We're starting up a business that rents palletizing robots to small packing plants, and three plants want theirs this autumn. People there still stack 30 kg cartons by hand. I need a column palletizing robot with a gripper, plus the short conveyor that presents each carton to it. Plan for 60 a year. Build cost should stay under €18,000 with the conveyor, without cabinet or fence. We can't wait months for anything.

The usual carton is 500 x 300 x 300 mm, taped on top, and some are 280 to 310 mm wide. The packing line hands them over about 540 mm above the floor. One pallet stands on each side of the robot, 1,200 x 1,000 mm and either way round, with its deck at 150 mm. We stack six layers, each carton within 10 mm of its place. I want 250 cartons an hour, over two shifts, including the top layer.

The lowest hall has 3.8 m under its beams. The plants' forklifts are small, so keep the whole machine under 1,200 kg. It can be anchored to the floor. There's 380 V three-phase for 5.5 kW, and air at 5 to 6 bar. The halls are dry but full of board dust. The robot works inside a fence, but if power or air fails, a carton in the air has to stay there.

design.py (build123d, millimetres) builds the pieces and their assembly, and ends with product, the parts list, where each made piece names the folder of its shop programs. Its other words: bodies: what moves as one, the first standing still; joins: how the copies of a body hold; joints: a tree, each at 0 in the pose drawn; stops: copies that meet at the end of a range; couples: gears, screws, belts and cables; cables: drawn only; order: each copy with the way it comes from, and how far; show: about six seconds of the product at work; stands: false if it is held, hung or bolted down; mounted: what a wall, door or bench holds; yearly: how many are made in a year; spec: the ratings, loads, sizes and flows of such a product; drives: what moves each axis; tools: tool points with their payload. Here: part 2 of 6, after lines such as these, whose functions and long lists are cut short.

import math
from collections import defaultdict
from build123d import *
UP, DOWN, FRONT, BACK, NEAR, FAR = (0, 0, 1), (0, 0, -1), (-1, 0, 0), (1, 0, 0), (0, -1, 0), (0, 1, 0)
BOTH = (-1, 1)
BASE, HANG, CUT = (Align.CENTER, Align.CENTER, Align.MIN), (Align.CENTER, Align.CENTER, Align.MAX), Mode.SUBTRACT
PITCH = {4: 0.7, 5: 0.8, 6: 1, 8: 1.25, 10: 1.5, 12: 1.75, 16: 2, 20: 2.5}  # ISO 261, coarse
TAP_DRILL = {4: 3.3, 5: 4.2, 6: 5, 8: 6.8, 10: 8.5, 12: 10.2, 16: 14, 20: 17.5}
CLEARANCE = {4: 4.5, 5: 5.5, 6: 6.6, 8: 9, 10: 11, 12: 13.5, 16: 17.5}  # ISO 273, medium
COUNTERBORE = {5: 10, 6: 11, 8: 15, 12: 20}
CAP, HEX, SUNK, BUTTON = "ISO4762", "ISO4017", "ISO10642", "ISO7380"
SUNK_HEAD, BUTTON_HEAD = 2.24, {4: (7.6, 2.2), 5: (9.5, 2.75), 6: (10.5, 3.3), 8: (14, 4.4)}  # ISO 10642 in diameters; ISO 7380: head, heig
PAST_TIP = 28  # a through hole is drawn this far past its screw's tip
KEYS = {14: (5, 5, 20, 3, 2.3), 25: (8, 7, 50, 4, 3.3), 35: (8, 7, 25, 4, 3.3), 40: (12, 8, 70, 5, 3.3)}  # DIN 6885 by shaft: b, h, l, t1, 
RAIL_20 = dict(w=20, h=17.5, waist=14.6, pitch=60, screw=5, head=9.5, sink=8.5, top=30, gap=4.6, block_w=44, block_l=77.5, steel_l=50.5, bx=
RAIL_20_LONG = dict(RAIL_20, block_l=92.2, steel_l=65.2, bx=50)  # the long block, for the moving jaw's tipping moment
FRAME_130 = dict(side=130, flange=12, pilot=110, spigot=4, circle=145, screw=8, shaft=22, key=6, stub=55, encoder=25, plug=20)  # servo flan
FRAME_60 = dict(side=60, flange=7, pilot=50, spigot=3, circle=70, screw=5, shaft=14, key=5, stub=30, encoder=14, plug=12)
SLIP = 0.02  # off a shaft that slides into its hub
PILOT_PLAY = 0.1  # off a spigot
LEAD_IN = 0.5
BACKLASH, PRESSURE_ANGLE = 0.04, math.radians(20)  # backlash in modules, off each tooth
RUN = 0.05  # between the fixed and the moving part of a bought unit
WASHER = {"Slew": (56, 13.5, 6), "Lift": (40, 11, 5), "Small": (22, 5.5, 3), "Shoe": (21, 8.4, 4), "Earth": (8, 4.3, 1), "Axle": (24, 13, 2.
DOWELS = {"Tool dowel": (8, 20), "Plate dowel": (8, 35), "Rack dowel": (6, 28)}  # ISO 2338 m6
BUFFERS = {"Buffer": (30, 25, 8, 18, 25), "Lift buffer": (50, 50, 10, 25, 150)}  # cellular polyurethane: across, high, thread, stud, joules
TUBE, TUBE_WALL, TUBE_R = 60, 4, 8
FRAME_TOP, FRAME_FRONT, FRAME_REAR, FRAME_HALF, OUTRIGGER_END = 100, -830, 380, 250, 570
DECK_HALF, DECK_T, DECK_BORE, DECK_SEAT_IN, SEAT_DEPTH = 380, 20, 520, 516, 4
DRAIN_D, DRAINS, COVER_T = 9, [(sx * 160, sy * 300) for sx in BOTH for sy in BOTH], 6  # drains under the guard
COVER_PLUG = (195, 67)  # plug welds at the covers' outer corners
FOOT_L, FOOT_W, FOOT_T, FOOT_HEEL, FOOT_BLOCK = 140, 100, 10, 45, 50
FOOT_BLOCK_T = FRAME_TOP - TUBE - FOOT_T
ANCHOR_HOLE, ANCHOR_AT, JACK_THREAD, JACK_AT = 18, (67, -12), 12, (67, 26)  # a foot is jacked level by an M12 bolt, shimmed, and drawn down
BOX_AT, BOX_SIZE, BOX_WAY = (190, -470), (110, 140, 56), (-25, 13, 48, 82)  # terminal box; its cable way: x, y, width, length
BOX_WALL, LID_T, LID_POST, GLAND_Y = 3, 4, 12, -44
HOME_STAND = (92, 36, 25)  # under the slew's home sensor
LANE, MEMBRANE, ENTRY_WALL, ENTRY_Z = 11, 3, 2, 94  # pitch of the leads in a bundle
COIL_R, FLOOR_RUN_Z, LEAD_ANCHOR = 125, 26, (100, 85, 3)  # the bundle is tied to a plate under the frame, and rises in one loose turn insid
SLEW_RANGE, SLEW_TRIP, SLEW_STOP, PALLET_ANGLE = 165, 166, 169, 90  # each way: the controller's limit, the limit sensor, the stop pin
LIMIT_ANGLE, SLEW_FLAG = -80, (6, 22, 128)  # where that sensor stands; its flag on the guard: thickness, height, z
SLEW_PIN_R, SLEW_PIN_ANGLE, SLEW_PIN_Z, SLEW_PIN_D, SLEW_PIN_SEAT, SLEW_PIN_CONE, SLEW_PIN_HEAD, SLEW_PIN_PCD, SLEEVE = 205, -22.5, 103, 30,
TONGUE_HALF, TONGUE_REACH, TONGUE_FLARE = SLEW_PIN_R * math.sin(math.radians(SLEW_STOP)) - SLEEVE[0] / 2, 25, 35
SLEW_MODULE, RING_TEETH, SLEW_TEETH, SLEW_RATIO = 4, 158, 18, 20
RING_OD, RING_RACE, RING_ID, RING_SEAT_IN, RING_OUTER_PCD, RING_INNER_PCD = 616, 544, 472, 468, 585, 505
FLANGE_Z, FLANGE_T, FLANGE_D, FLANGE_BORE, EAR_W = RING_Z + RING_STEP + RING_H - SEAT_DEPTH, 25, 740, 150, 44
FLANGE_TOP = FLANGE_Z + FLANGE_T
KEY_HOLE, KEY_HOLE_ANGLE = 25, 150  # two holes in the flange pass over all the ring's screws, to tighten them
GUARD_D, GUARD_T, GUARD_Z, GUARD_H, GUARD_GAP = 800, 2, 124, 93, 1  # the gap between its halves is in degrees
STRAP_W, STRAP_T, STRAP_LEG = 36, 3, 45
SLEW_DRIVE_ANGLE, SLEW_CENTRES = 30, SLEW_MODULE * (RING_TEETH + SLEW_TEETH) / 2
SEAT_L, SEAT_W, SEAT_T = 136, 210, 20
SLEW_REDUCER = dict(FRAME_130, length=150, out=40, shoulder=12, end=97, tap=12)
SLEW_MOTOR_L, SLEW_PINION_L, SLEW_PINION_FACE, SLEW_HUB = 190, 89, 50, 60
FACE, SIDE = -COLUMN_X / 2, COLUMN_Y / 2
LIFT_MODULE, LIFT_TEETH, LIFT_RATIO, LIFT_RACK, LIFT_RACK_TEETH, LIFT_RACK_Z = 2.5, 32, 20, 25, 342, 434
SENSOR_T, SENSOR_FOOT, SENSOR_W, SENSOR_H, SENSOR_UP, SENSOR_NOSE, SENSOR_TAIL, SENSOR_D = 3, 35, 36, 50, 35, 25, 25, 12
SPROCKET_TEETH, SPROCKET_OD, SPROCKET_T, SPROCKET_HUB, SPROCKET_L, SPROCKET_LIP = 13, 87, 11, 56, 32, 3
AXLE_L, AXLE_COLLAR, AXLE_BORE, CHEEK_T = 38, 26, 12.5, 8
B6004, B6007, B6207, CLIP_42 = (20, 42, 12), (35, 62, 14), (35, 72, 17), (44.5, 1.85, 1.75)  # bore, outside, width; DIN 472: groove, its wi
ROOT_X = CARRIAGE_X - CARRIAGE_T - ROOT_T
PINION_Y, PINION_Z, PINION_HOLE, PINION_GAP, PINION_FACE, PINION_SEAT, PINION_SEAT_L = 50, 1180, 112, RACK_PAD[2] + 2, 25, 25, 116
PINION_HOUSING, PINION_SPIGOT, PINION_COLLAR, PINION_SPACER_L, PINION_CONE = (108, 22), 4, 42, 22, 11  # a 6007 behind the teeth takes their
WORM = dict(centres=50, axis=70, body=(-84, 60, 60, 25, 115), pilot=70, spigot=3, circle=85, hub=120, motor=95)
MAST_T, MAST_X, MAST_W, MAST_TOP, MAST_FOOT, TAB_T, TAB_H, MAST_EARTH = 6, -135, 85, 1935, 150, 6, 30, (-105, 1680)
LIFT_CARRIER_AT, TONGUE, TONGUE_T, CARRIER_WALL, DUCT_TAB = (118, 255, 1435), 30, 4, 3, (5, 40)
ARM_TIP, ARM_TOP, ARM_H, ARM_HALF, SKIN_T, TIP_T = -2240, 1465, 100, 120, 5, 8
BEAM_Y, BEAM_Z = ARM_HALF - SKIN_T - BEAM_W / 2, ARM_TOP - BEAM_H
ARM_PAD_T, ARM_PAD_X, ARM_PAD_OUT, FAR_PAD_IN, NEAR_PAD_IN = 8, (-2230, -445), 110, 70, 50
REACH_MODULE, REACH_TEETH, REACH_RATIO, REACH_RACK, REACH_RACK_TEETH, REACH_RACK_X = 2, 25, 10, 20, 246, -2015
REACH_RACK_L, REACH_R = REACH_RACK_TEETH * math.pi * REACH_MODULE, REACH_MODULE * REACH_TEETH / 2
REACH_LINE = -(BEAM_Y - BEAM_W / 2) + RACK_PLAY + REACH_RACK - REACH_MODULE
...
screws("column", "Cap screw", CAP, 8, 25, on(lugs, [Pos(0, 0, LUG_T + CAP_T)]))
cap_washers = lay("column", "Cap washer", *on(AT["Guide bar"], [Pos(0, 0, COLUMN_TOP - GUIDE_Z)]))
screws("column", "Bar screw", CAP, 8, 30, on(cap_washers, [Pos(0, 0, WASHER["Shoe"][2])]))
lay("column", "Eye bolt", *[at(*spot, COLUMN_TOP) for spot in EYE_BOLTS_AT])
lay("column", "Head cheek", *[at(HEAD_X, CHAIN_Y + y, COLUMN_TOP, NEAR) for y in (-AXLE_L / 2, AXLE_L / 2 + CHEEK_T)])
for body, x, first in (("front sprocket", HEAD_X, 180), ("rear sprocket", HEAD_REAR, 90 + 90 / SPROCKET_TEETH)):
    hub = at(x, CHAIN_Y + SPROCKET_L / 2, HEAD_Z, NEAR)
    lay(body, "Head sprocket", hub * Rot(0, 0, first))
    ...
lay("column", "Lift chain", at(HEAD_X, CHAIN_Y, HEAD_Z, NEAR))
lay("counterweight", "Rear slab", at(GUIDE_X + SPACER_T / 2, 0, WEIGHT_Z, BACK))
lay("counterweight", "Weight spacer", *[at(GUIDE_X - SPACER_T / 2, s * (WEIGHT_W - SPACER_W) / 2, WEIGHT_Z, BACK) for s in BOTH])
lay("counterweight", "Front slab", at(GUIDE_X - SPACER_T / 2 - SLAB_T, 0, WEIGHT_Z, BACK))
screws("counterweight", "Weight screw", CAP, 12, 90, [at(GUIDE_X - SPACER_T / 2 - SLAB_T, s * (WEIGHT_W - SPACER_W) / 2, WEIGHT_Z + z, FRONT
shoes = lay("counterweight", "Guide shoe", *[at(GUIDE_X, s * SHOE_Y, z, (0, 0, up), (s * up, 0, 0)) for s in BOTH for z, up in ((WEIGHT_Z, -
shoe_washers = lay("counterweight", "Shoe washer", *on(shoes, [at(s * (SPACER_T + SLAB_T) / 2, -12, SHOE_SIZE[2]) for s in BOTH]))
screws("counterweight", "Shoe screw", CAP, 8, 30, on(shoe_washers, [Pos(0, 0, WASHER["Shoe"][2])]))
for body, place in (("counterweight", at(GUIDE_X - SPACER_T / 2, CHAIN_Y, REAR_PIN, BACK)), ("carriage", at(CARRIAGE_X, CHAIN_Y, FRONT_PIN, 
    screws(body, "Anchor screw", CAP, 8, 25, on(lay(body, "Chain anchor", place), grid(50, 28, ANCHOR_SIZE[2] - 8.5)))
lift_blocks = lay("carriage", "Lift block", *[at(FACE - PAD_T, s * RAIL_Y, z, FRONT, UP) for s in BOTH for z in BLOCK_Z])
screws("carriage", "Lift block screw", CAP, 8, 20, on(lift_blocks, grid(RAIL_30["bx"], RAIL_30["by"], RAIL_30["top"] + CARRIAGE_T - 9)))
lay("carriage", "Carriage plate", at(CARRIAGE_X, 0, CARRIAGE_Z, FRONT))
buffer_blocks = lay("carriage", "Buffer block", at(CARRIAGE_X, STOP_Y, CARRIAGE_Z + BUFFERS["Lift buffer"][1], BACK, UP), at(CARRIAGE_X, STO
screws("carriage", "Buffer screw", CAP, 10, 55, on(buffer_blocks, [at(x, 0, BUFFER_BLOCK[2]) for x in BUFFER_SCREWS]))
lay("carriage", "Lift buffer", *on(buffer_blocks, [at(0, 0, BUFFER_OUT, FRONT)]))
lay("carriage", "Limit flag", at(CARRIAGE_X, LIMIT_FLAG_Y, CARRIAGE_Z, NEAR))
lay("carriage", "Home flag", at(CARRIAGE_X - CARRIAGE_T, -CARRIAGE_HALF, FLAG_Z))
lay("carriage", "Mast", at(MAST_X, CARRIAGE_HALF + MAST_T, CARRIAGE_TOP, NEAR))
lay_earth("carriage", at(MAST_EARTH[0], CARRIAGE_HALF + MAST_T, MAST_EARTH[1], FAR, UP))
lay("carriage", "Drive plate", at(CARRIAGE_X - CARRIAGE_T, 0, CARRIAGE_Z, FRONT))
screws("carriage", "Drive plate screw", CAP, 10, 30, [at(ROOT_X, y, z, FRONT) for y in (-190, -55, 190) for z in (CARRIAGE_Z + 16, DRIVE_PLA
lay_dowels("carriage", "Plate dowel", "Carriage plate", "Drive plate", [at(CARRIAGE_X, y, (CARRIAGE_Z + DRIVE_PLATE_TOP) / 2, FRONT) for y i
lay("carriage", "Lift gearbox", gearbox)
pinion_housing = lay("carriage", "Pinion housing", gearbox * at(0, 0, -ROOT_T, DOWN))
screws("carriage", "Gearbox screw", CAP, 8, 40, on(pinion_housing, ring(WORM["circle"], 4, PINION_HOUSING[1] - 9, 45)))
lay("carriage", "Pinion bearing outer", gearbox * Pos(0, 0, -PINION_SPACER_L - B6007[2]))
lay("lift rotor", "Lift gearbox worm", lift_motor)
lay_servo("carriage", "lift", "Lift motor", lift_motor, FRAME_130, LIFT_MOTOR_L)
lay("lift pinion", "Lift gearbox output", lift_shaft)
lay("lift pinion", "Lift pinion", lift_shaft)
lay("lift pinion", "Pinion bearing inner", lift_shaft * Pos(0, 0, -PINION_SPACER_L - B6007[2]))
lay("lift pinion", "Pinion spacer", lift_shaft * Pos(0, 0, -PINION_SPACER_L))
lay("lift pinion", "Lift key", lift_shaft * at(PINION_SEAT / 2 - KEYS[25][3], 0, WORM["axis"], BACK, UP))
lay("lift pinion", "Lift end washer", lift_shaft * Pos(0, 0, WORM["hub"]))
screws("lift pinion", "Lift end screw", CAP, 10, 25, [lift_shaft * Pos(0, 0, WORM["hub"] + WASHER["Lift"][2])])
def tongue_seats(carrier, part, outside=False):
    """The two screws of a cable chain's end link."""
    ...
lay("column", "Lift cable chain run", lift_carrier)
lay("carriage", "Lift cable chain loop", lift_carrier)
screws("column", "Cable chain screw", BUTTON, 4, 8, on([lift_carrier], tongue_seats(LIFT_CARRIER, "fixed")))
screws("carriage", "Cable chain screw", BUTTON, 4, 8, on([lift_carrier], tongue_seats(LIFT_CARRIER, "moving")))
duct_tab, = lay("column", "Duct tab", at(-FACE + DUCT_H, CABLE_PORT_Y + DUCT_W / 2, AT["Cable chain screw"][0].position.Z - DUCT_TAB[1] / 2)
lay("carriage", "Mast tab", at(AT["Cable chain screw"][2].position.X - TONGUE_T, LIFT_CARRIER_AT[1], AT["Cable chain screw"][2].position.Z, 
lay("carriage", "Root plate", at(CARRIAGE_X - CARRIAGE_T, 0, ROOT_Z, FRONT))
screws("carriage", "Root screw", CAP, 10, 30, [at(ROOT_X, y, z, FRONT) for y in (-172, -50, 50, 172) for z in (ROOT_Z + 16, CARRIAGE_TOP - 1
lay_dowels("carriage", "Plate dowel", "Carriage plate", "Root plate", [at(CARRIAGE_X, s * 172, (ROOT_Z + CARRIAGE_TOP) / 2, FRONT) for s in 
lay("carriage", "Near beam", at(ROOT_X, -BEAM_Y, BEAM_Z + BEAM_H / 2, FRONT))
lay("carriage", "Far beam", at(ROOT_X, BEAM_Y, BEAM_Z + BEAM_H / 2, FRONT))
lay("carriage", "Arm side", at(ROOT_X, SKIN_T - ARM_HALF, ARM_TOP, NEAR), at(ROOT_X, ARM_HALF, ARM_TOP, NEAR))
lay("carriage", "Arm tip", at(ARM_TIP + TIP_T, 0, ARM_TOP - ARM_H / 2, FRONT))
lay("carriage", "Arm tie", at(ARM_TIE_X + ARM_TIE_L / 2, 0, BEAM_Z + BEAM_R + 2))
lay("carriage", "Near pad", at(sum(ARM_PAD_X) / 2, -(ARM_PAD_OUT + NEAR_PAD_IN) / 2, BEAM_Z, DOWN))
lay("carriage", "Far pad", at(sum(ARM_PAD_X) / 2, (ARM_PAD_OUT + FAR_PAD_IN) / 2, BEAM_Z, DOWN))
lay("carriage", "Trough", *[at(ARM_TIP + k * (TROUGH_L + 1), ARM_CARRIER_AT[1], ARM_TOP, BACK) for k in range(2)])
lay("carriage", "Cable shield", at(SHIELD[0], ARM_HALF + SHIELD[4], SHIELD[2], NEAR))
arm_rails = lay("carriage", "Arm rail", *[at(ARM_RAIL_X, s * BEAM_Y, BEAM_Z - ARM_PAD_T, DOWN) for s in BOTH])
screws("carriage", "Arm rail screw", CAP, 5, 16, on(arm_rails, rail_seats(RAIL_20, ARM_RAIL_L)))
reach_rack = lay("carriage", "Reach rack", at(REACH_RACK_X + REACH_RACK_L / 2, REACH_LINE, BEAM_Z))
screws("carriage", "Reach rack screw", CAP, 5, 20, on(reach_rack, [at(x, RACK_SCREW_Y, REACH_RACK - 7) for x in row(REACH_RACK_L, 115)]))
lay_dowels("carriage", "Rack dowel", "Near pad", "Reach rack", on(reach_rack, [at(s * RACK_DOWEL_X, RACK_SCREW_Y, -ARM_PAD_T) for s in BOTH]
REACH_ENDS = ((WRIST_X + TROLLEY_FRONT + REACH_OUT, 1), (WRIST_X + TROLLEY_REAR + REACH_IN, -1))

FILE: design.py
stop_blocks = lay("carriage", "Stop block", *[at(x - way * (BUFFERS["Buffer"][1] + STOP_SIZE[0] / 2), s * BEAM_Y, BEAM_Z - ARM_PAD_T, DOWN, (way, 0, 0)) for x, way in REACH_ENDS for s in BOTH])
screws("carriage", "Stop screw", CAP, 8, 80, on(stop_blocks, [at(0, s * 12, STOP_SIZE[2]) for s in BOTH]))
lay("carriage", "Buffer", *on(stop_blocks, [at(STOP_SIZE[0] / 2, 0, BUFFER_UP, BACK)]))
sensor_tabs = lay("carriage", "Sensor tab", *[at(x + way * REACH_TRIP, ARM_HALF, TROLLEY_TOP + RISER_T / 2, FAR) for x, way in REACH_ENDS])  # the far riser is their flag
lay("carriage", "Reach sensor", *on(sensor_tabs, [Pos(0, 0, SENSOR_T)]))
lay("carriage", "Sensor nut", *on(sensor_tabs, [at(0, 0, 0, DOWN)]))
arm_carrier = at(*ARM_CARRIER_AT, NEAR)
lay("carriage", "Arm cable chain run", arm_carrier)
lay("trolley", "Arm cable chain loop", arm_carrier)
screws("carriage", "Cable chain screw", BUTTON, 4, 8, on([arm_carrier], tongue_seats(ARM_CARRIER, "fixed")))
screws("trolley", "Cable chain screw", BUTTON, 4, 8, on([arm_carrier], tongue_seats(ARM_CARRIER, "moving", True)))

# trolley and wrist
trolley_blocks = lay("trolley", "Small block", *[at(WRIST_X + x, s * BEAM_Y, BEAM_Z - ARM_PAD_T, DOWN) for s in BOTH for x in TROLLEY_BLOCKS])
screws("trolley", "Trolley screw", CAP, 5, 40, on(trolley_blocks, grid(RAIL_20["bx"], RAIL_20["by"], RAIL_20["top"] + RISER_T + TROLLEY_T)))
lay("trolley", "Riser", *[at(WRIST_X, s * BEAM_Y, TROLLEY_TOP) for s in BOTH])
trolley = lay("trolley", "Trolley plate", at(WRIST_X, 0, TROLLEY_Z))
lay("trolley", "Pillar", *[at(WRIST_X + x, y, TROLLEY_TOP) for x, y in PILLARS])
screws("trolley", "Pillar screw", SUNK, 8, 25, [at(WRIST_X + x, y, MOTOR_DECK_TOP) for x, y in PILLARS])
screws("trolley", "Pillar foot screw", SUNK, 8, 30, [at(WRIST_X + x, y, TROLLEY_Z, DOWN) for x, y in PILLARS])
lay("trolley", "Motor deck", at(WRIST_X, 0, MOTOR_DECK_TOP - MOTOR_DECK_T))
lay_earth("trolley", at(WRIST_X + TROLLEY_EARTH[0], TROLLEY_EARTH[1], MOTOR_DECK_TOP, UP, FRONT))
reach_drive, wrist_drive = at(WRIST_X + REACH_PINION_X, REACH_LINE + REACH_R, MOTOR_DECK_TOP, UP, FAR), at(WRIST_X - WRIST_CENTRES, 0, MOTOR_DECK_TOP, UP, FAR)
reach_turn = 180 - math.degrees(((WRIST_X + REACH_PINION_X - REACH_RACK_X) % (math.pi * REACH_MODULE) - math.pi * REACH_MODULE / 2) / REACH_R)
lay_drive("trolley", "reach", reach_drive, REACH_REDUCER, "Small motor", SMALL_MOTOR_L, reach_turn, SMALL_PINION_L, "Small")
lay_drive("trolley", "wrist", wrist_drive, WRIST_REDUCER, "Small motor", SMALL_MOTOR_L, 180 / WRIST_PINION_TEETH - 90, SMALL_PINION_L, "Small")
screws("trolley", "Small reducer screw", SUNK, 5, 20, on([reach_drive, wrist_drive], ring(FRAME_60["circle"], 4, -MOTOR_DECK_T, 45, DOWN)))
chain_bracket = lay("trolley", "Chain bracket", at(WRIST_X + CHAIN_BRACKET_X, MOTOR_DECK_HALF, MOTOR_DECK_TOP, BACK))
screws("trolley", "Chain bracket screw", CAP, 5, 12, on(chain_bracket, [at(x - CHAIN_BRACKET_FOOT, CHAIN_BRACKET_T, (CHAIN_BRACKET_W + CHAIN_BRACKET_STEP[1]) / 2, FAR) for x in (8, 22)]))
regulator = lay("trolley", "Air regulator", at(WRIST_X + HOSE_WAY[0], 0, TROLLEY_Z, DOWN))
switch = lay("trolley", "Pressure switch", at(WRIST_X + SWITCH_AT[0], SWITCH_AT[1], TROLLEY_Z, DOWN, FAR))
screws("trolley", "Air screw", CAP, 4, 12, on(regulator, [at(0, s * 48, 4) for s in BOTH]) + on(switch, [at(0, s * 17, 4) for s in BOTH]))
lay("trolley", "Wrist housing", at(WRIST_X, 0, TROLLEY_Z - HOUSING_L))
screws("trolley", "Housing screw", CAP, 6, 25, on(trolley, ring(HOUSING_PCD, 6, -HOUSING_FLANGE_T, 0, DOWN)))
wrist = at(WRIST_X, 0, TOOL_Z)
for z in (SPINDLE_SHOULDER, SPINDLE_SHOULDER + B6207[2] + BEARING_SPAN):
    lay("trolley", "Wrist bearing outer", wrist * Pos(0, 0, z))
    lay("clamp", "Wrist bearing inner", wrist * Pos(0, 0, z))
lay("trolley", "Outer spacer", wrist * Pos(0, 0, SPINDLE_SHOULDER + B6207[2]))
lay("clamp", "Inner spacer", wrist * Pos(0, 0, SPINDLE_SHOULDER + B6207[2]))
lay("clamp", "Spindle", wrist)
lay("clamp", "Spindle key", wrist * at(B6207[0] / 2 - KEYS[35][3], 0, SPINDLE_KEY, BACK, UP))
lay("clamp", "Wrist gear", wrist * Pos(0, 0, SPINDLE_THREAD - GEAR_L))
lay("clamp", "Spindle nut", wrist * Pos(0, 0, SPINDLE_THREAD))

# clamp
clamp_top = lay("clamp", "Clamp plate", at(WRIST_X, 0, TOP_Z))
screws("clamp", "Tool screw", CAP, 8, 25, on(clamp_top, ring(TOOL_PCD, 6, 0, 0, DOWN)))
lay_dowels("clamp", "Tool dowel", "Spindle", "Clamp plate", [wrist * at(0, TOOL_PCD / 2, -DOWELS["Tool dowel"][1] / 2)])
jaw_rails = lay("clamp", "Jaw rail", *[at(WRIST_X + s * JAW_RAIL_X, JAW_RAIL_Y, TOP_Z, DOWN, FAR) for s in BOTH])
screws("clamp", "Jaw rail screw", CAP, 5, 20, on(jaw_rails, rail_seats(RAIL_20, JAW_RAIL_L)))
for body, s in (("clamp", -1), ("jaw", 1)):
    jaw = at(WRIST_X, 0, 0, UP, (s, 0, 0))  # its y points out through the jaw
    blocks = on([jaw], [at(sx * JAW_RAIL_X, JAW_BLOCK_Y, TOP_Z, DOWN, FAR) for sx in BOTH])
    lay(body, "Long block" if s > 0 else "Jaw block", *blocks)
    shelf_holes = on(blocks, grid(RAIL_20_LONG["bx"], RAIL_20_LONG["by"], RAIL_20_LONG["top"] + CARRIER_T))
    if s > 0:  # the washers keep the screws' tips off the end of the blocks' threads
        screws(body, "Shelf screw", CAP, 5, 16, on(lay(body, "Shelf washer", *shelf_holes), [Pos(0, 0, WASHER["Shelf"][2])]))
    else:
        screws(body, "Jaw block screw", CAP, 5, 50, shelf_holes)
    lay(body, "Jaw shelf", jaw * at(0, JAW_Y - SHELF_W / 2, SHELF_TOP - CARRIER_T))
    lay(body, "Moving bar" if s > 0 else "Fixed bar", jaw * at(0, JAW_Y, BAR_Z, NEAR))
    lay(body, "Jaw rib", *on([jaw], [at(sx * RIB_X + CARRIER_T / 2, JAW_Y - CARRIER_T, SHELF_TOP - CARRIER_T, FRONT) for sx in BOTH]))
    screws(body, "Panel screw", SUNK, 6, 16, on([jaw], [at(sx * JAW_RAIL_X + x, JAW_Y + PANEL_T, z, FAR) for sx in BOTH for x in PANEL_COLUMNS for z in PANEL_ROWS]))
panels = lay("clamp", "Near panel", *[at(WRIST_X + s * JAW_RAIL_X, -JAW_Y, PANEL_Z, NEAR) for s in BOTH])
screws("clamp", "Tab screw", SUNK, 6, 20, on(panels, [at(s * 25, TOP_Z - RAIL_20["top"] / 2 - PANEL_Z, PANEL_T) for s in BOTH]))
lay("clamp", "Near lining", *on(panels, [Pos(0, 0, -LINING_T)]))
lay("jaw", "Far lining", *on(lay("jaw", "Far panel", at(WRIST_X, JAW_Y, FAR_PANEL_Z, FAR)), [Pos(0, 0, -LINING_T)]))
lay("jaw", "Pad bar", *[at(WRIST_X + s * PAD_BAR_X, JAW_Y - CARRIER_T - PAD_BAR[1] / 2, PAD_BAR_Z) for s in BOTH])
lay("jaw", "Press pad", *[at(WRIST_X + s * PAD_BAR_X, y, PRESS_PAD_Z) for s in BOTH for y in PRESS_PADS])
lay("jaw", "Pad nut", *on(AT["Press pad"], [Pos(0, 0, PAD_BAR_Z + PAD_BAR[2] - PRESS_PAD_Z)]))
ram = at(WRIST_X, CARRIER_T - JAW_Y, RAM_Z, FAR, BACK)
lay("clamp", "Clamp cylinder", ram)
lay("jaw", "Clamp piston", ram * Pos(0, 0, JAW_STROKE))
screws("clamp", "Cylinder screw", SUNK, 8, 20, on([ram], grid(RAM["holes"], RAM["holes"], -CARRIER_T, DOWN)))
floating_joint = lay("jaw", "Floating joint", ram * Pos(0, 0, RAM["length"] + RAM["nose"] + JAW_STROKE))
lay("jaw", "Rod link", *on(floating_joint, [Pos(0, 0, FLOATING_JOINT["length"])]))
screws("jaw", "Rod screw", CAP, 10, 25, [at(WRIST_X, JAW_Y, RAM_Z, FAR)])  # tightened with the jaw shut and the floating joint centred; thread locker on the joint's stud and at both ends of the link
valve = lay("clamp", "Clamp valve", at(WRIST_X + VALVE_AT[0], VALVE_AT[1], TOOL_Z))
screws("clamp", "Valve screw", CAP, 4, 30, on(valve, [at(s * 36, s * 10, VALVE_SIZE[2]) for s in BOTH]))
lay("clamp", "Air fitting", *on(valve, [at(x, 0, VALVE_SIZE[2]) for x in VALVE_PORTS[::2]]))
lay("clamp", "Swivel fitting", *on(valve, [at(VALVE_PORTS[1], 0, VALVE_SIZE[2])]))
RAM_PORTS = [at(RAM["side"] / 2, 0, z, BACK) for z in (RAM["port"], RAM["length"] - RAM["port"])]
lay("clamp", "Flow control", ram * RAM_PORTS[0])
grip_check, = lay("clamp", "Grip check", ram * RAM_PORTS[1])  # locks the air that shuts the jaw, until the other port is fed
lay("clamp", "Cylinder switch", *[ram * at(REED[1] - RAM["side"] / 2, 0, RAM["length"] / 2 + s * JAW_STROKE / 2, FRONT, UP) for s in BOTH])
grip_switch = lay("clamp", "Pressure switch", at(WRIST_X + GRIP_SWITCH_AT[0], GRIP_SWITCH_AT[1], TOOL_Z, UP, FAR))
screws("clamp", "Air screw", CAP, 4, 12, on(grip_switch, [at(0, s * 17, 4) for s in BOTH]))
clamp_box = lay("clamp", "Clamp box", at(WRIST_X + CLAMP_BOX_AT[0], CLAMP_BOX_AT[1], TOOL_Z))
screws("clamp", "Clamp box screw", CAP, 4, 25, on(clamp_box, [at(s * (CLAMP_BOX[0] / 2 - 7), 0, CLAMP_BOX[2]) for s in BOTH]))

# conveyor
SIDES = ((BED_NEAR, NEAR), (BED_FAR, FAR))
UNDER_SIDES = ((BED_NEAR + UNDER, NEAR), (BED_FAR - UNDER, FAR))
for name, (x0, x1) in (("infeed", INFEED), ("pick", PICK)):
    lay("base", f"Near {name} side", at(x0, BED_NEAR, ANGLE_Z, BACK))
    lay("base", f"Far {name} side", at(x1, BED_FAR, ANGLE_Z, FRONT))
    lay("base", f"{name.capitalize()} cover", at(x0, BED_NEAR - ORANGE_T, ORANGE_Z, BACK))
    screws("base", "Cover screw", BUTTON, 4, 6, [at(x, BED_NEAR - ORANGE_T, ORANGE_Z + 10, NEAR) for x in (x0 + 45, (x0 + x1) / 2 + 40, x1 - 110)])
legs = [at(x, BED_Y + s * (BED_W - LEG) / 2, LEG_Z + PLUG_T) for x in LEG_X for s in BOTH]
lay("base", "Leg", legs[0], legs[1], legs[3])
lay("base", "Box leg", legs[2])
lay("base", "Leg plug", *on(legs, [Pos(0, 0, -PLUG_T)]))
lay("base", "Leg cap", *on(legs, [Pos(0, 0, ANGLE_Z - LEG_CAP_T - LEG_Z - PLUG_T)]))
lay("base", "Levelling foot", *on(legs, [Pos(0, 0, -LEG_Z - PLUG_T)]))
lay("base", "Levelling nut", *on(legs, [at(0, 0, -PLUG_T, DOWN)]))
lay("base", "Brace", *[at(x, BED_NEAR + LEG, z, FAR) for x, z in ((LEG_X[0], BRACE_Z), (LEG_X[1], BRACE_Z), (LEG_X[0], UPPER_BRACE_Z))])
lay("base", "Stretcher", at(LEG_X[0] + BRACE / 2, BED_Y, BRACE_Z + (BRACE - STRETCHER) / 2 - BRACE_R, BACK))
for name, x, z, inset in (("Splice plate", SPLICE[0], SPLICE[2], ANGLE_T), ("Box side", DRIVE_BOX[0], DRIVE_BOX[2], UNDER), ("Skirt", SKIRT[0], SKIRT[2], UNDER), ("Stop arm", END_STOP[0] - STOP_ARM[0], END_STOP[1], ANGLE_T)):
    lay("base", name, at(x, BED_NEAR + inset + PLATE_T, z, NEAR), at(x, BED_FAR - inset, z, NEAR))
screws("base", "Splice screw", CAP, 6, 10, [at(x, y, SPLICE[2] + z, way) for y, way in SIDES for x in (SPLICE[0] + 11, SPLICE[1] - 14) for z in (14, 38)])
lay("base", "Fence", at(FENCE[0], BED_FAR, FENCE[2], NEAR))
lay("base", "End stop", at(END_STOP[0], BED_Y, END_STOP[1], BACK))
box_floor = lay("base", "Box floor", at((DRIVE_BOX[0] + DRIVE_BOX[1]) / 2, BED_Y, DRIVE_BOX[2] + 4))
screws("base", "Floor screw", CAP, 6, 16, on(box_floor, [at(x, y - BED_Y, FLOOR_T / 2, way) for y, way in UNDER_SIDES for x in (-95, 0, 95)]))
lay("base", "Motor plate", at(PULLEY_AT[0], MOTOR_PLATE_Y, box_floor[0].position.Z + FLOOR_T, NEAR))
windows = lay("base", "Window cover", *[at(WINDOW[0], y - way[1] * PLATE_T, WINDOW[1], (0, -way[1], 0)) for y, way in UNDER_SIDES])
screws("base", "Window screw", CAP, 6, 16, on(windows, grid(WINDOW[2] + 26, WINDOW[3] + 12, -PLATE_T, DOWN)))
lay("base", "Window nut", *on(AT["Window screw"], [at(0, 0, -PLATE_T - WINDOW_T, DOWN)]))
gearmotor = at(PULLEY_AT[0], MOTOR_PLATE_Y, PULLEY_AT[1], FAR)
lay("base", "Conveyor motor", gearmotor)
lay("pulley", "Conveyor motor shaft", gearmotor)
screws("base", "Conveyor motor screw", CAP, 6, 16, on([gearmotor], ring(GEARMOTOR["circle"], 4, -PLATE_T, 45, DOWN)))
lay_hub("pulley", "Pulley", gearmotor, GEARMOTOR, PULLEY_L, "Small")
for k, x in enumerate(ROLLER_X):
    lay("base", "Roller axle", at(x, BED_Y, ROLLER_Z, FAR))
    lay(f"roller {k + 1}", "Roller", at(x, BED_Y, ROLLER_Z, FAR))
screws("base", "Roller screw", HEX, 8, 16, [at(x, y, ROLLER_Z, way) for y, way in SIDES for x in ROLLER_X])
BELTS = [(k, k - 1) for k in range(5, 0, -1)] + [(k, k + 1) for k in range(6, 12)]  # driving roller, driven roller
DRIVE_BELTS = {"Infeed belt": (5, GROOVES[1]), "Pick belt": (6, GROOVES[0])}
lay("base", "Roller belt", *[at(ROLLER_X[min(pair)], GROOVES[(min(pair) + (pair[0] > 5)) % 2], ROLLER_Z, NEAR) for pair in BELTS])
for name, (k, y) in DRIVE_BELTS.items():
    lay("base", name, at(PULLEY_AT[0], y, PULLEY_AT[1], NEAR, (ROLLER_X[k] - PULLEY_AT[0], 0, ROLLER_Z - PULLEY_AT[1])))
pusher_bed = lay("base", "Pusher bed", at(PUSHER_X, BED_Y, SKIRT[2] + 4))
screws("base", "Bed screw", CAP, 6, 16, on(pusher_bed, [at(x, y - BED_Y, FLOOR_T / 2, way) for y, way in UNDER_SIDES for x in (-164, -138, 0, 138, 164)]))
lay("base", "Tie bar", *[at(x, BED_Y - UNDER_W / 2, TIE_BAR_Z, FAR) for x in TIE_BARS])
screws("base", "Tie screw", CAP, 6, 16, [at(x, y, TIE_BAR_Z, way) for y, way in UNDER_SIDES for x in TIE_BARS])

PUSHER_FLOOR = pusher_bed[0].position.Z + FLOOR_T
push_ram = at(PUSHER_X, PUSHER_Y + PUSHER_T + PUSH_HEAD, PUSHER_FLOOR + PUSH_RAM[2] / 2, NEAR)
PUSH_FEET = [at(s * 19, -PUSH_RAM[2] / 2, z, NEAR) for s in BOTH for z in (-25, -160)]
PUSH_PORTS = [at(0, PUSH_RAM[2] / 2, z, FAR, BACK) for z in (-20, 20 - PUSH_RAM[1])]
lay("base", "Flow control", *on([push_ram], PUSH_PORTS))
lay("base", "Cylinder switch", *[push_ram * at(PUSH_SLOT_X, PUSH_RAM[2] / 2 - REED[1], (s * PUSHER_STROKE - PUSH_RAM[1]) / 2, FAR, UP) for s in BOTH])
lay("base", "Pusher cylinder", push_ram)
lay("pusher", "Pusher piston", push_ram)
screws("base", "Pusher cylinder screw", CAP, 6, 20, on(on([push_ram], PUSH_FEET), [Pos(0, 0, FLOOR_T)]))
pusher_blocks = lay("pusher", "Small block", *[at(PUSHER_X + s * PUSHER_RAIL_X, PUSHER_Y + PUSHER_T + PUSHER_SHOE[0] / 2, PUSHER_FLOOR, UP, FAR) for s in BOTH])
pusher_rails = lay("base", "Pusher rail", *on(pusher_blocks, [Pos(-PUSHER_STROKE / 2, 0)]))
screws("base", "Pusher rail screw", CAP, 5, 20, on(pusher_rails, rail_seats(RAIL_20, PUSHER_RAIL_L)))
pusher_shoes = lay("pusher", "Pusher shoe", *on(pusher_blocks, [Pos(0, 0, RAIL_20["top"])]))
screws("pusher", "Pusher shoe screw", CAP, 5, 45, on(pusher_shoes, grid(RAIL_20["bx"], RAIL_20["by"], PUSHER_SHOE[2])))
yoke = lay("pusher", "Pusher yoke", push_ram * Pos(0, 0, PUSH_HEAD))
screws("pusher", "Pusher rod screw", CAP, 8, 20, on(yoke, [Pos(0, 0, PUSHER_T)]))
pusher = lay("pusher", "Pusher", *on(yoke, [Pos(0, 0, PUSHER_T)]))
screws("pusher", "Pusher screw", CAP, 6, 30, on(pusher, [at(s * PUSHER_RAIL_X, y, PUSHER_T) for s in BOTH for y in PUSHER_SCREWS]))


def lay_post(x, y, z, way, on_splice):
    """Bolted through a side and a shim, or through a splice plate, which is as thick as those two."""
    if not on_splice:
        lay("base", "Post shim", at(x, y, sum(POST_SCREWS) / 2, way))
    y += way[1] * (-ANGLE_T if on_splice else ORANGE_T)
    washers = lay("base", "Post washer", *[at(x, y + way[1] * POST_SIZE[2], h, way) for h in POST_SCREWS])
    screws("base", "Post screw", CAP, 6, 35, on(washers, [Pos(0, 0, WASHER["Post"][2])]))
    lay("base", "Post nut", *on(washers, [at(0, 0, -POST_SIZE[2] - PLATE_T, DOWN)]))
    return lay("base", "Post", at(x, y, z, way))[0]


for (y, way), z, guide_y in zip(SIDES, POST_Z, SIDE_GUIDE_Y):
    inward, rod_z = (0, -way[1], 0), z + POST_ROD
    for name, y0 in (("Side guide", guide_y + way[1] * SIDE_GUIDE[0]), ("Wear strip", guide_y)):
        lay("base", name, at(SIDE_GUIDE_X + SIDE_GUIDE[2] / 2, y0, rod_z, inward, BACK))
    for x in POST_X:
        post = lay_post(x, y, z, way, x > INFEED[1])
        lay("base", "Guide rod", at(x, guide_y + way[1] * SIDE_GUIDE[0], rod_z, way))
        screws("base", "Guide rod screw", SUNK, 6, 25, [at(x, guide_y - way[1] * SIDE_GUIDE[0], rod_z, inward)])
        lay("base", "Star knob", post * at(0, POST_ROD + GUIDE_ROD_D / 2 + KNOB["stud"], POST_SIZE[2] / 2, FAR))
eye_posts = [lay_post(x, BED_NEAR, POST_Z[1], NEAR, x < PICK[0]) for x in EYE_X]
lay("base", "Photo eye", *on(eye_posts, [Pos(0, POST_ROD, POST_SIZE[2])]))
lay("base", "Sensor nut", *on(eye_posts, [at(0, POST_ROD, 0, DOWN)]))
trunking = lay("base", "Trunking", at(sum(TRUNKING[:2]) / 2, BED_NEAR, sum(TRUNKING[2:4]) / 2, NEAR))
screws("base", "Trunking screw", BUTTON, 4, 6, on(trunking, [at(s * 240, 0, 2) for s in BOTH]))
conveyor_box = lay("base", "Conveyor box", at(LEG_X[1] + LEG / 2, BED_NEAR + LEG / 2, 340, BACK))
screws("base", "Conveyor box screw", CAP, 4, 8, on(conveyor_box, [at(0, s * (CONVEYOR_BOX[1] / 2 + 8), BOX_WALL) for s in BOTH]))
lay_earth("base", at(END_STOP[0] + PLATE_T, *CONVEYOR_EARTH, BACK, DOWN))


# ================================================================== features that many pieces share
def rect(x0, x1, y0, y1, r=0, mode=Mode.ADD):
    with Locations(((x0 + x1) / 2, (y0 + y1) / 2)):
        if r:
            RectangleRounded(abs(x1 - x0), abs(y1 - y0), r, mode=mode)
        else:
            Rectangle(abs(x1 - x0), abs(y1 - y0), mode=mode)


def disc(d, *spots, mode=Mode.ADD):
    with Locations(*spots or [(0, 0)]):
        Circle(d / 2, mode=mode)


def outline(*points, mode=Mode.ADD):
    turning = sum(a[0] * b[1] - a[1] * b[0] for a, b in zip(points, points[1:] + points[:1]))
    Polygon(*(points if turning > 0 else points[::-1]), align=None, mode=mode)


def block(x0, x1, y0, y1, z0, z1, mode=Mode.ADD):
    with Locations(((x0 + x1) / 2, (y0 + y1) / 2, (z0 + z1) / 2)):
        Box(abs(x1 - x0), abs(y1 - y0), abs(z1 - z0), mode=mode)


def rod(d, z0, z1, *places, mode=Mode.ADD):
    with Locations(*on(places or [Location()], [Pos(0, 0, (z0 + z1) / 2)])):
        Cylinder(d / 2, abs(z1 - z0), mode=mode)


def hexagon(across, z0, z1, mode=Mode.ADD):
    with BuildSketch(Plane.XY.offset(z0)) as flats:
        RegularPolygon(across / 2, 6, major_radius=False)
    extrude(flats.sketch, z1 - z0, mode=mode)


def square(side, r, z0, z1):
    with BuildSketch(Plane.XY.offset(z0)) as face:
        RectangleRounded(side, side, r)
    extrude(face.sketch, z1 - z0)


def blind_tap(d, depth, *places):
    """A thread of this depth under each place, in a hole drilled three pitches deeper."""
    core, floor = TAP_DRILL[d], depth + 3 * PITCH[d]
    rod(d, -depth, 0, *places, mode=CUT)
    rod(core, -floor, 0, *places, mode=CUT)
    with Locations(*on(places, [Pos(0, 0, -floor)])):
        Cone(0, core / 2, 0.3 * core, align=HANG, mode=CUT)


def pilot_bore(d, depth, *places):
    """A seat of this depth under each place, with a lead-in at its mouth."""
    rod(d, -depth, 0, *places, mode=CUT)
    with Locations(*places):
        Cone(d / 2, d / 2 + LEAD_IN, LEAD_IN, align=HANG, mode=CUT)


def ring_seat(d, inner, z, way):
    """Seat and pilot of the slewing ring, with a lead-in, in a face that looks up (1) or down (-1)"""
    r, floor = d / 2 + PILOT_PLAY, z - way * SEAT_DEPTH
    with BuildSketch(Plane.XZ) as section:
        outline((inner / 2, z), (r + LEAD_IN, z), (r, z - way * LEAD_IN), (r, floor), (inner / 2, floor))
    revolve(section.sketch, Axis.Z, mode=CUT)


def dowel_holes(piece, t):
    for d, spot in REAMED[piece]:
        rod(d, 0, t, Pos(spot), mode=CUT)


def pillar_holes(t, z, way):
    """Reamed for the pillars' spigots, and countersunk for their screws."""
    places, head = [at(x, y, z, way) for x, y in PILLARS], SUNK_HEAD * SCREW["Pillar screw"][1] / 2
    rod(PILLAR_SPIGOT[0], -t, 0, *places, mode=CUT)
    with Locations(*places):
        Cone(0, head, head, align=HANG, mode=CUT)


def seats(part, piece, screw):
    """Where the screws of one kind pass through a piece, in the piece's own coordinates."""
    box, home, reach = part.bounding_box(), AT[piece][0].inverse(), SCREW[screw][2] + 4
    places = [home * place for place in AT[screw]]
    depths = [k + 0.5 for k in range(int(reach))]
    inside = lambda p: all(lo < v < hi for lo, v, hi in zip(box.min, p, box.max))
    return [place for place in places if any(inside(place.position - Plane(place).z_dir * depth) for depth in depths)]


def screw_holes(part, piece, clear=(), bored=(), tapped=(), blind=()):
    """Clearance holes (countersunk for such heads), counterbored holes, and through or blind threads."""
    for screw in (*clear, *bored, *tapped, *blind):
        (standard, d, length), places = SCREW[screw], seats(part, piece, screw)
        if screw in blind:
            blind_tap(d, length + 2 * PITCH[d], *places)
            continue
        rod(d if screw in tapped else CLEARANCE[d], -length - PAST_TIP, 0, *places, mode=CUT)
        if screw in bored:
            rod(COUNTERBORE[d], 0, 3 * d, *places, mode=CUT)
        if screw in clear and standard == SUNK and any(part.is_inside((place * Pos(d, 0, -0.1)).position) for place in places):
            with Locations(*places):
                Cone(0, SUNK_HEAD * d / 2, SUNK_HEAD * d / 2, align=HANG, mode=CUT)


def box_tube(w, h, wall, r, length):
    with BuildSketch() as section:
        RectangleRounded(w, h, r)
        RectangleRounded(w - 2 * wall, h - 2 * wall, r - wall, mode=CUT)
    extrude(section.sketch, length)


def mitre(z, way):
    """Cuts a frame tube's end at 45 degrees; the long side is -x."""
    with BuildSketch(Plane.XZ) as wedge:
        outline((-TUBE / 2, z), (TUBE / 2, z), (TUBE / 2, z + way * TUBE))
    extrude(wedge.sketch, TUBE, both=True, mode=CUT)


def fold(name):
    """Sheet along a middle line, bent at an inside radius of one thickness."""
    t, width, points = FOLDS[name]
    with BuildSketch() as section:
        with BuildLine() as middle:
            FilletPolyline(*points, radius=1.5 * t)
        trace(middle.line, t)
    extrude(section.sketch.clean(), width, dir=UP)


def profile(name):
    """Half section (r, z) of a turned piece, outside then inside, its square outer corners broken for a lead-in."""
    start, outside, inside = TURNED[name]
    sides = []
    for steps in (outside, inside or [(0, outside[-1][1])]):
        ends = [start] + [step[-1] for step in steps]
        sides.append(list(dict.fromkeys(corner for k, step in enumerate(steps) for corner in ((step[0] / 2, ends[k]), (step[-2] / 2, step[-1])))))
    corners, points = [Vector(p) for p in sides[0] + sides[1][::-1]], []
    for a, b, c in zip(corners[-1:] + corners, corners, corners[1:] + corners[:1]):
        broken = b.X > 0 and (b - a).cross(c - b).Z > 0 and abs((b - a).dot(c - b)) < RUN and min((b - a).length, (c - b).length) > 4 * LEAD_IN
        points += [b + (end - b).normalized() * LEAD_IN for end in (a, c)] if broken else [b]
    return [(p.X, p.Y) for p in points]


def turn(name):
    with BuildSketch(Plane.XZ) as section:
        outline(*profile(name))
    revolve(section.sketch, Axis.Z)


def polar(r, a):
    return r * math.cos(a), r * math.sin(a)


def all_round(edges, count):
    return Wire([Rot(0, 0, k * 360 / count) * edge for k in range(count) for edge in edges])


def gear_outline(module, teeth):
    """Involute teeth, one on +x."""
    pitch = module * teeth / 2
    base, root, tip = pitch * math.cos(PRESSURE_ANGLE), pitch - 1.25 * module, pitch + module
    involute = lambda a: math.tan(a) - a
    half = lambda r: (math.pi / 2 - BACKLASH) / teeth + involute(PRESSURE_ANGLE) - involute(math.acos(min(1, base / r)))
    foot, step = root + 0.5 * module, 2 * math.pi / teeth
    low = max(base, foot)
    toe = half(low) + 0.45 * module / root  # where the root's fillet ends
    with BuildLine() as tooth:
        for s in BOTH:
            ThreePointArc(*[polar(r, s * half(r)) for r in (low, (low + tip) / 2, tip)])
            if foot < base:
                Line(*[polar(r, s * half(low)) for r in (foot, low)])
            TangentArc(polar(root, s * toe), polar(foot, s * half(low)), tangent=polar(1, s * (toe - math.pi / 2)))
        ThreePointArc(*[polar(tip, s * half(tip)) for s in (-1, 0, 1)])
        ThreePointArc(*[polar(root, a) for a in (toe, step / 2, step - toe)])
    return all_round(tooth.edges(), teeth)


def cut_outside(wire, d, z0, z1):
    extrude(Pos(0, 0, z0) * Face(Wire.make_circle(d / 2), [wire]), z1 - z0, dir=UP, mode=CUT)


def cut_teeth(name):
    module, teeth, z0, z1 = GEARS[name]
    cut_outside(gear_outline(module, teeth), module * (teeth + 4), z0, z1)


def hub_keyway(bore, z0, z1):
    width, depth = KEYS[bore][0], KEYS[bore][4]
    block(0, bore / 2 + depth, -width / 2, width / 2, z0, z1, CUT)

def key_seat(shaft, z):
    width, height, length, depth = KEYS[shaft][:4]
    with BuildSketch(Plane(at(shaft / 2 - depth, 0, z, BACK, UP))) as slot:
        SlotOverall(length, width)
    extrude(slot.sketch, height, mode=CUT)


def rack(module, teeth, size):
    """Along x, its pitch line on y = 0 and half a tooth at each end."""
    pitch, slope = math.pi * module, math.tan(PRESSURE_ANGLE)
    half = lambda y: pitch / 4 + BACKLASH * module / 2 + y * slope
    with BuildSketch() as bar:
        gaps = [((k + 0.5 - teeth / 2) * pitch + s * half(y), y) for k in range(teeth) for s, y in ((-1, module), (-1, -1.25 * module), (1, -1.25 * module), (1, module))]
        end = teeth * pitch / 2
        outline((end, module), (end, module - size), (-end, module - size), (-end, module), *gaps)
    extrude(bar.sketch, size)


def unit_threads(name):
    for d, depth, places in UNIT_TAPS[name]:
        rod(d, -depth, 0, *places, mode=CUT)


def rise(name, screw):
    """The height of a screw's seat over the first copy of a piece."""
    return AT[screw][-1].position.Z - AT[name][0].position.Z


CHAIN_BRACKET_TOP = rise("Chain bracket", "Cable chain screw") - TONGUE_T
DUCT_TAB_END = AT["Cable chain screw"][0].position - duct_tab.position + Vector(TONGUE_T + DUCT_TAB[0] / 2, TAB_H / 2)
ANGLE_LINE = [(ANGLE_T / 2, ANGLE_H), (ANGLE_T / 2, ANGLE_T / 2), (ANGLE_W, ANGLE_T / 2)]
ORANGE_LINE = [(ORANGE_T / 2, 0), (ORANGE_T / 2, ORANGE_TOP - ORANGE_Z - ORANGE_T / 2), (ORANGE_W, ORANGE_TOP - ORANGE_Z - ORANGE_T / 2)]
FOLDS = {  # thickness, width, middle line
    "Sensor bracket": (SENSOR_T, SENSOR_W, [(SENSOR_T / 2, SENSOR_H), (SENSOR_T / 2, SENSOR_T / 2), (SENSOR_FOOT, SENSOR_T / 2)]),
    "Guard strap": (STRAP_T, STRAP_W, [(-STRAP_LEG, -STRAP_T / 2), (-STRAP_T / 2, -STRAP_T / 2), (-STRAP_T / 2, GUARD_Z - FLANGE_TOP - STRAP_T)]),
    "Trough": (TROUGH_T, TROUGH_L, [(s * (TROUGH_W - TROUGH_T) / 2, y) for s, y in ((-1, TROUGH_H), (-1, TROUGH_T / 2), (1, TROUGH_T / 2), (1, TROUGH_H))]),
    "Duct tab": (*DUCT_TAB, [(x, y + DUCT_TAB[0] / 2) for x, y in ((-TAB_H, 0), (DUCT_TAB_END.X, 0), (DUCT_TAB_END.X, DUCT_TAB_END.Y))]),
    "Chain bracket": (CHAIN_BRACKET_T, CHAIN_BRACKET_W, [(x, y - CHAIN_BRACKET_T / 2) for x, y in ((-CHAIN_BRACKET_FOOT, CHAIN_BRACKET_T), (-CHAIN_BRACKET_T / 2, CHAIN_BRACKET_T), (-CHAIN_BRACKET_T / 2, CHAIN_BRACKET_TOP), (CHAIN_BRACKET_ARM, CHAIN_BRACKET_TOP))]),
    **{f"{side} {name} side": (ANGLE_T, x1 - x0, ANGLE_LINE) for side in ("Near", "Far") for name, (x0, x1) in (("infeed", INFEED), ("pick", PICK))},
    **{f"{name} cover": (ORANGE_T, x1 - x0, ORANGE_LINE) for name, (x0, x1) in (("Infeed", INFEED), ("Pick", PICK))},
}
LIFT_PINION_END = ROOT_X - FACE + PINION_GAP
GEARS = {  # module, teeth, from, to
    "Slew pinion": (SLEW_MODULE, SLEW_TEETH, 0, SLEW_PINION_FACE),
    "Lift pinion": (LIFT_MODULE, LIFT_TEETH, LIFT_PINION_END, LIFT_PINION_END + PINION_FACE),
    "Reach pinion": (REACH_MODULE, REACH_TEETH, 0, SMALL_PINION_FACE),
    "Wrist pinion": (WRIST_MODULE, WRIST_PINION_TEETH, 0, SMALL_PINION_FACE),
    "Wrist gear": (WRIST_MODULE, WRIST_TEETH, GEAR_L - GEAR_FACE, GEAR_L),
}
TIP = {name: module * (teeth + 2) for name, (module, teeth, z0, z1) in GEARS.items()}
STACK, TOOTH_Z = SPROCKET_LIP + 2 * B6004[2], (SPROCKET_L - SPROCKET_T) / 2
TURNED = {  # first z; then diameter and end z of each step, outside and inside; a cone has a diameter for each end
    "Slew pinion": (0, [(TIP["Slew pinion"], SLEW_PINION_FACE), (SLEW_HUB, SLEW_PINION_L)], [(SLEW_REDUCER["out"], SLEW_PINION_L)]),
    "Slew pin": (0, [(SLEW_PIN_D, FLANGE_Z - SLEW_PIN_Z - SLEW_PIN_CONE), (SLEW_PIN_D, SLEW_PIN_SEAT, FLANGE_Z - SLEW_PIN_Z), (SLEW_PIN_SEAT, FLANGE_TOP - SLEW_PIN_Z),
                     (SLEW_PIN_HEAD[0], FLANGE_TOP - SLEW_PIN_Z + SLEW_PIN_HEAD[1])], []),
    "Lift pinion": (LIFT_PINION_END, [(TIP["Lift pinion"], LIFT_PINION_END + PINION_FACE), (PINION_COLLAR, -PINION_SPACER_L - B6007[2]), (B6007[0], -PINION_CONE - 1),
                                      (B6007[0], PINION_SEAT - SLIP, -1), (PINION_SEAT - SLIP, PINION_SEAT_L)], []),
    "Pinion housing": (-PINION_SPIGOT, [(WORM["pilot"] - PILOT_PLAY, 0), PINION_HOUSING], [(B6007[1], PINION_HOUSING[1])]),
    "Pinion spacer": (0, [(PINION_COLLAR, PINION_SPACER_L)], [(B6007[0] + PILOT_PLAY, PINION_SPACER_L)]),
    **{name: (0, [(TIP[name], SMALL_PINION_FACE), (SMALL_HUB, SMALL_PINION_L)], [(REACH_REDUCER["out"], SMALL_PINION_L)]) for name in ("Reach pinion", "Wrist pinion")},
    "Wrist gear": (0, [(GEAR_HUB, GEAR_L - GEAR_FACE), (TIP["Wrist gear"], GEAR_L)], [(B6207[0] + SLIP, GEAR_L)]),
    "Head sprocket": (0, [(SPROCKET_HUB, TOOTH_Z), (SPROCKET_OD, TOOTH_Z + SPROCKET_T), (SPROCKET_HUB, SPROCKET_L)], [(B6004[1] - 6, SPROCKET_LIP), (B6004[1], SPROCKET_L)]),
    "Head axle": (0, [(AXLE_COLLAR, (AXLE_L - SPROCKET_L) / 2 + SPROCKET_LIP), (B6004[0], AXLE_L - LEAD_IN)], [(AXLE_BORE, AXLE_L - LEAD_IN)]),
    "Axle spacer": (0, [(AXLE_COLLAR, (AXLE_L + SPROCKET_L) / 2 - STACK)], [(B6004[0] + PILOT_PLAY, (AXLE_L + SPROCKET_L) / 2 - STACK)]),
    "Wrist housing": (0, [(HOUSING_D, HOUSING_L - HOUSING_FLANGE_T), (HOUSING_FLANGE, HOUSING_L)], [(HOUSING_BORE, HOUSING_LIP), (B6207[1], HOUSING_L)]),
    "Outer spacer": (0, [(B6207[1] - PILOT_PLAY, BEARING_SPAN)], [(HOUSING_BORE, BEARING_SPAN)]),
    "Inner spacer": (0, [(SPINDLE_SHOULDER_D, BEARING_SPAN)], [(B6207[0] + PILOT_PLAY, BEARING_SPAN)]),
    "Spindle": (-TOOL_PILOT_L, [(TOOL_PILOT - PILOT_PLAY, 0), (TOOL_D, TOOL_T), (SPINDLE_SHOULDER_D, SPINDLE_SHOULDER), (B6207[0], SPINDLE_L)], [(SPINDLE_BORE, SPINDLE_L)]),
    "Rod link": (-ROD_STUD[1], [(ROD_STUD[0], 0), (RAM["rod"] + 4, ROD_LINK_L)], []),
    "Pillar": (-PILLAR_SPIGOT[1], [(PILLAR_SPIGOT[0] - PILLAR_PLAY, 0), (PILLAR_D, PILLAR_L), (PILLAR_SPIGOT[0] - PILLAR_PLAY, PILLAR_L + PILLAR_SPIGOT[1])], []),
    "Guide rod": (0, [(GUIDE_ROD_D, GUIDE_ROD_L)], []),
    "Pulley": (0, [(ROLLER_D, PULLEY_L)], [(GEARMOTOR["out"], PULLEY_L)]),
}
PULLEY_GROOVES = [y - AT["Pulley"][0].position.Y for y in GROOVES]
GROOVE_R = 3
FRAME_LENGTHS = {"Frame rail": FRAME_REAR - FRAME_FRONT, "Frame end": 2 * FRAME_HALF, "Outrigger": OUTRIGGER_END - FRAME_HALF, "Frame tie": 2 * (FRAME_HALF - TUBE)}


# ================================================================== floor frame
def frame_tube(name, mitres):
    with BuildPart() as p:
        box_tube(TUBE, TUBE, TUBE_WALL, TUBE_R, FRAME_LENGTHS[name])
        for z, way in [(0, 1), (FRAME_LENGTHS[name], -1)][:mitres]:
            mitre(z, way)
    return p.part


def make_frame_rail():
    return frame_tube("Frame rail", 2)


def make_frame_end():
    return frame_tube("Frame end", 2)


def make_outrigger():
    return frame_tube("Outrigger", 1)


def make_frame_tie():
    return frame_tube("Frame tie", 0)


def make_deck():
    tip, root = SLEW_PIN_R - TONGUE_REACH, SLEW_PIN_R + TONGUE_REACH
    flank = [(tip, TONGUE_HALF), (root, TONGUE_HALF), (root + TONGUE_FLARE, TONGUE_HALF + TONGUE_FLARE)]
    with BuildPart() as p:
        with BuildSketch() as s:
            Rectangle(2 * DECK_HALF, 2 * DECK_HALF)
            chamfer(s.vertices(), DECK_HALF - FRAME_HALF)
            disc(DECK_BORE, mode=CUT)
            with Locations(Rot(0, 0, SLEW_PIN_ANGLE + 180)):  # the tongue that the stop pin meets
                outline(*flank, *[(x, -y) for x, y in flank[::-1]])
        extrude(amount=DECK_T)
        ring_seat(RING_OD, DECK_SEAT_IN, DECK_T, 1)
        rod(DRAIN_D, 0, DECK_T, *[Pos(spot) for spot in DRAINS], mode=CUT)
        screw_holes(p.part, "Deck", tapped=["Ring screw"])
    return p.part


def cover_outline(side):
    Rectangle(2 * (FRAME_HALF - TUBE_R), OUTRIGGER_END - DECK_HALF - 2 * TUBE_R)
    disc(DRAIN_D, *[(s * COVER_PLUG[0], side * COVER_PLUG[1]) for s in BOTH], mode=CUT)


def make_far_cover():
    with BuildPart() as p:
        with BuildSketch():
            cover_outline(1)
        extrude(amount=COVER_T)
    return p.part


def make_near_cover():
    x, y = BOX_AT[0] + BOX_WAY[0], BOX_AT[1] + BOX_WAY[1] - AT["Near cover"][0].position.Y
    with BuildPart() as p:
        with BuildSketch():
            cover_outline(-1)
            rect(x - BOX_WAY[2] / 2, x + BOX_WAY[2] / 2, y - BOX_WAY[3] / 2, y + BOX_WAY[3] / 2, 2 * ENTRY_WALL, CUT)  # cable way
        extrude(amount=COVER_T)
        screw_holes(p.part, "Near cover", tapped=["Terminal box screw", "Sensor bracket screw", "Earth screw"])
    return p.part


def make_foot_block():
    with BuildPart() as p:
        Box(FOOT_BLOCK, FOOT_BLOCK, FOOT_BLOCK_T, align=BASE)
    return p.part


def make_foot_plate():
    with BuildPart() as p:
        with BuildSketch():
            rect(-FOOT_HEEL, FOOT_L - FOOT_HEEL, -FOOT_W / 2, FOOT_W / 2, 6)
            disc(ANCHOR_HOLE, ANCHOR_AT, mode=CUT)
            disc(JACK_THREAD, JACK_AT, mode=CUT)
        extrude(amount=FOOT_T)
    return p.part


def make_lead_anchor():
    w, length, t = LEAD_ANCHOR
    with BuildPart() as p:
        with BuildSketch():
            RectangleRounded(w, length, 6)
            disc(TIE_HOLE, *[(s * (w / 2 - TIE_HOLE), y - length / 2) for s in BOTH for y in (10, 26)], mode=CUT)  # two cable ties grip the bundle in its sleeve
        extrude(amount=t)
    return p.part


def make_sensor_stand():
    with BuildPart() as p:
        Box(*HOME_STAND, align=BASE)
        screw_holes(p.part, "Sensor stand", blind=["Sensor bracket screw"])
    return p.part


def make_sensor_bracket():
    with BuildPart() as p:
        fold("Sensor bracket")
        rod(SENSOR_D + 0.5, 0, SENSOR_T, at(0, SENSOR_UP, SENSOR_W / 2, BACK), mode=CUT)
        screw_holes(p.part, "Sensor bracket", clear=["Sensor bracket screw"])
    return p.part


# ================================================================== slew
def make_flange():
    with BuildPart() as p:
        with BuildSketch():
            with PolarLocations(0, 3):
                Rectangle(GUARD_D, EAR_W)
            disc(GUARD_D - 2 * GUARD_T, mode=Mode.INTERSECT)  # six ears carry the guard
            disc(FLANGE_D)
            disc(FLANGE_BORE, mode=CUT)
            with Locations(Rot(0, 0, SLEW_DRIVE_ANGLE) * Pos(SLEW_CENTRES + TIP["Slew pinion"] / 2, 0)):
                SlotCenterToCenter(TIP["Slew pinion"], TIP["Slew pinion"] + 6, mode=CUT)  # the pinion passes
        extrude(amount=FLANGE_T)
        ring_seat(RING_RACE, RING_SEAT_IN, 0, -1)
        rod(KEY_HOLE, 0, FLANGE_T, *ring(RING_OUTER_PCD, 2, 0, KEY_HOLE_ANGLE), mode=CUT)
        rod(SLEW_PIN_SEAT + LEAD_IN, 0, FLANGE_T, Pos(polar(SLEW_PIN_R, math.radians(SLEW_PIN_ANGLE))), mode=CUT)
        screw_holes(p.part, "Flange", clear=["Flange screw"], tapped=["Strap screw", "Slew seat screw", "Slew pin screw"], blind=["Guard screw"])
        dowel_holes("Flange", FLANGE_T)
    return p.part


def make_guard():
    with BuildPart() as p:
        with BuildSketch(Plane.XZ.rotated((0, 0, GUARD_GAP / 2))):
            rect(GUARD_D / 2 - GUARD_T, GUARD_D / 2, 0, GUARD_H)
        revolve(axis=Axis.Z, revolution_arc=180 - GUARD_GAP)
        screw_holes(p.part, "Guard", clear=["Guard screw"])
    return p.part


def make_slew_flag():
    with BuildPart() as p:
        with BuildSketch(Plane.XZ):
            rect(GUARD_D / 2, GUARD_D / 2 + SLEW_FLAG[0], 0, SLEW_FLAG[1])
        revolve(axis=Axis.Z, revolution_arc=360 - 2 * SLEW_TRIP)
    return p.part


def make_slew_pin():
    with BuildPart() as p:
        turn("Slew pin")
        screw_holes(p.part, "Slew pin", clear=["Slew pin screw"])
    return p.part


def make_guard_strap():
    with BuildPart() as p:
        fold("Guard strap")
        screw_holes(p.part, "Guard strap", clear=["Strap screw"])
    return p.part


def make_slew_seat():
    with BuildPart() as p:
        with BuildSketch():
            RectangleRounded(SEAT_L, SEAT_W, 10)
        extrude(amount=SEAT_T)
        pilot_bore(FRAME_130["pilot"], SEAT_T, at(0, 0, SEAT_T))
        screw_holes(p.part, "Slew seat", clear=["Slew seat screw"], bored=["Slew reducer screw"])
        dowel_holes("Slew seat", SEAT_T)
    return p.part
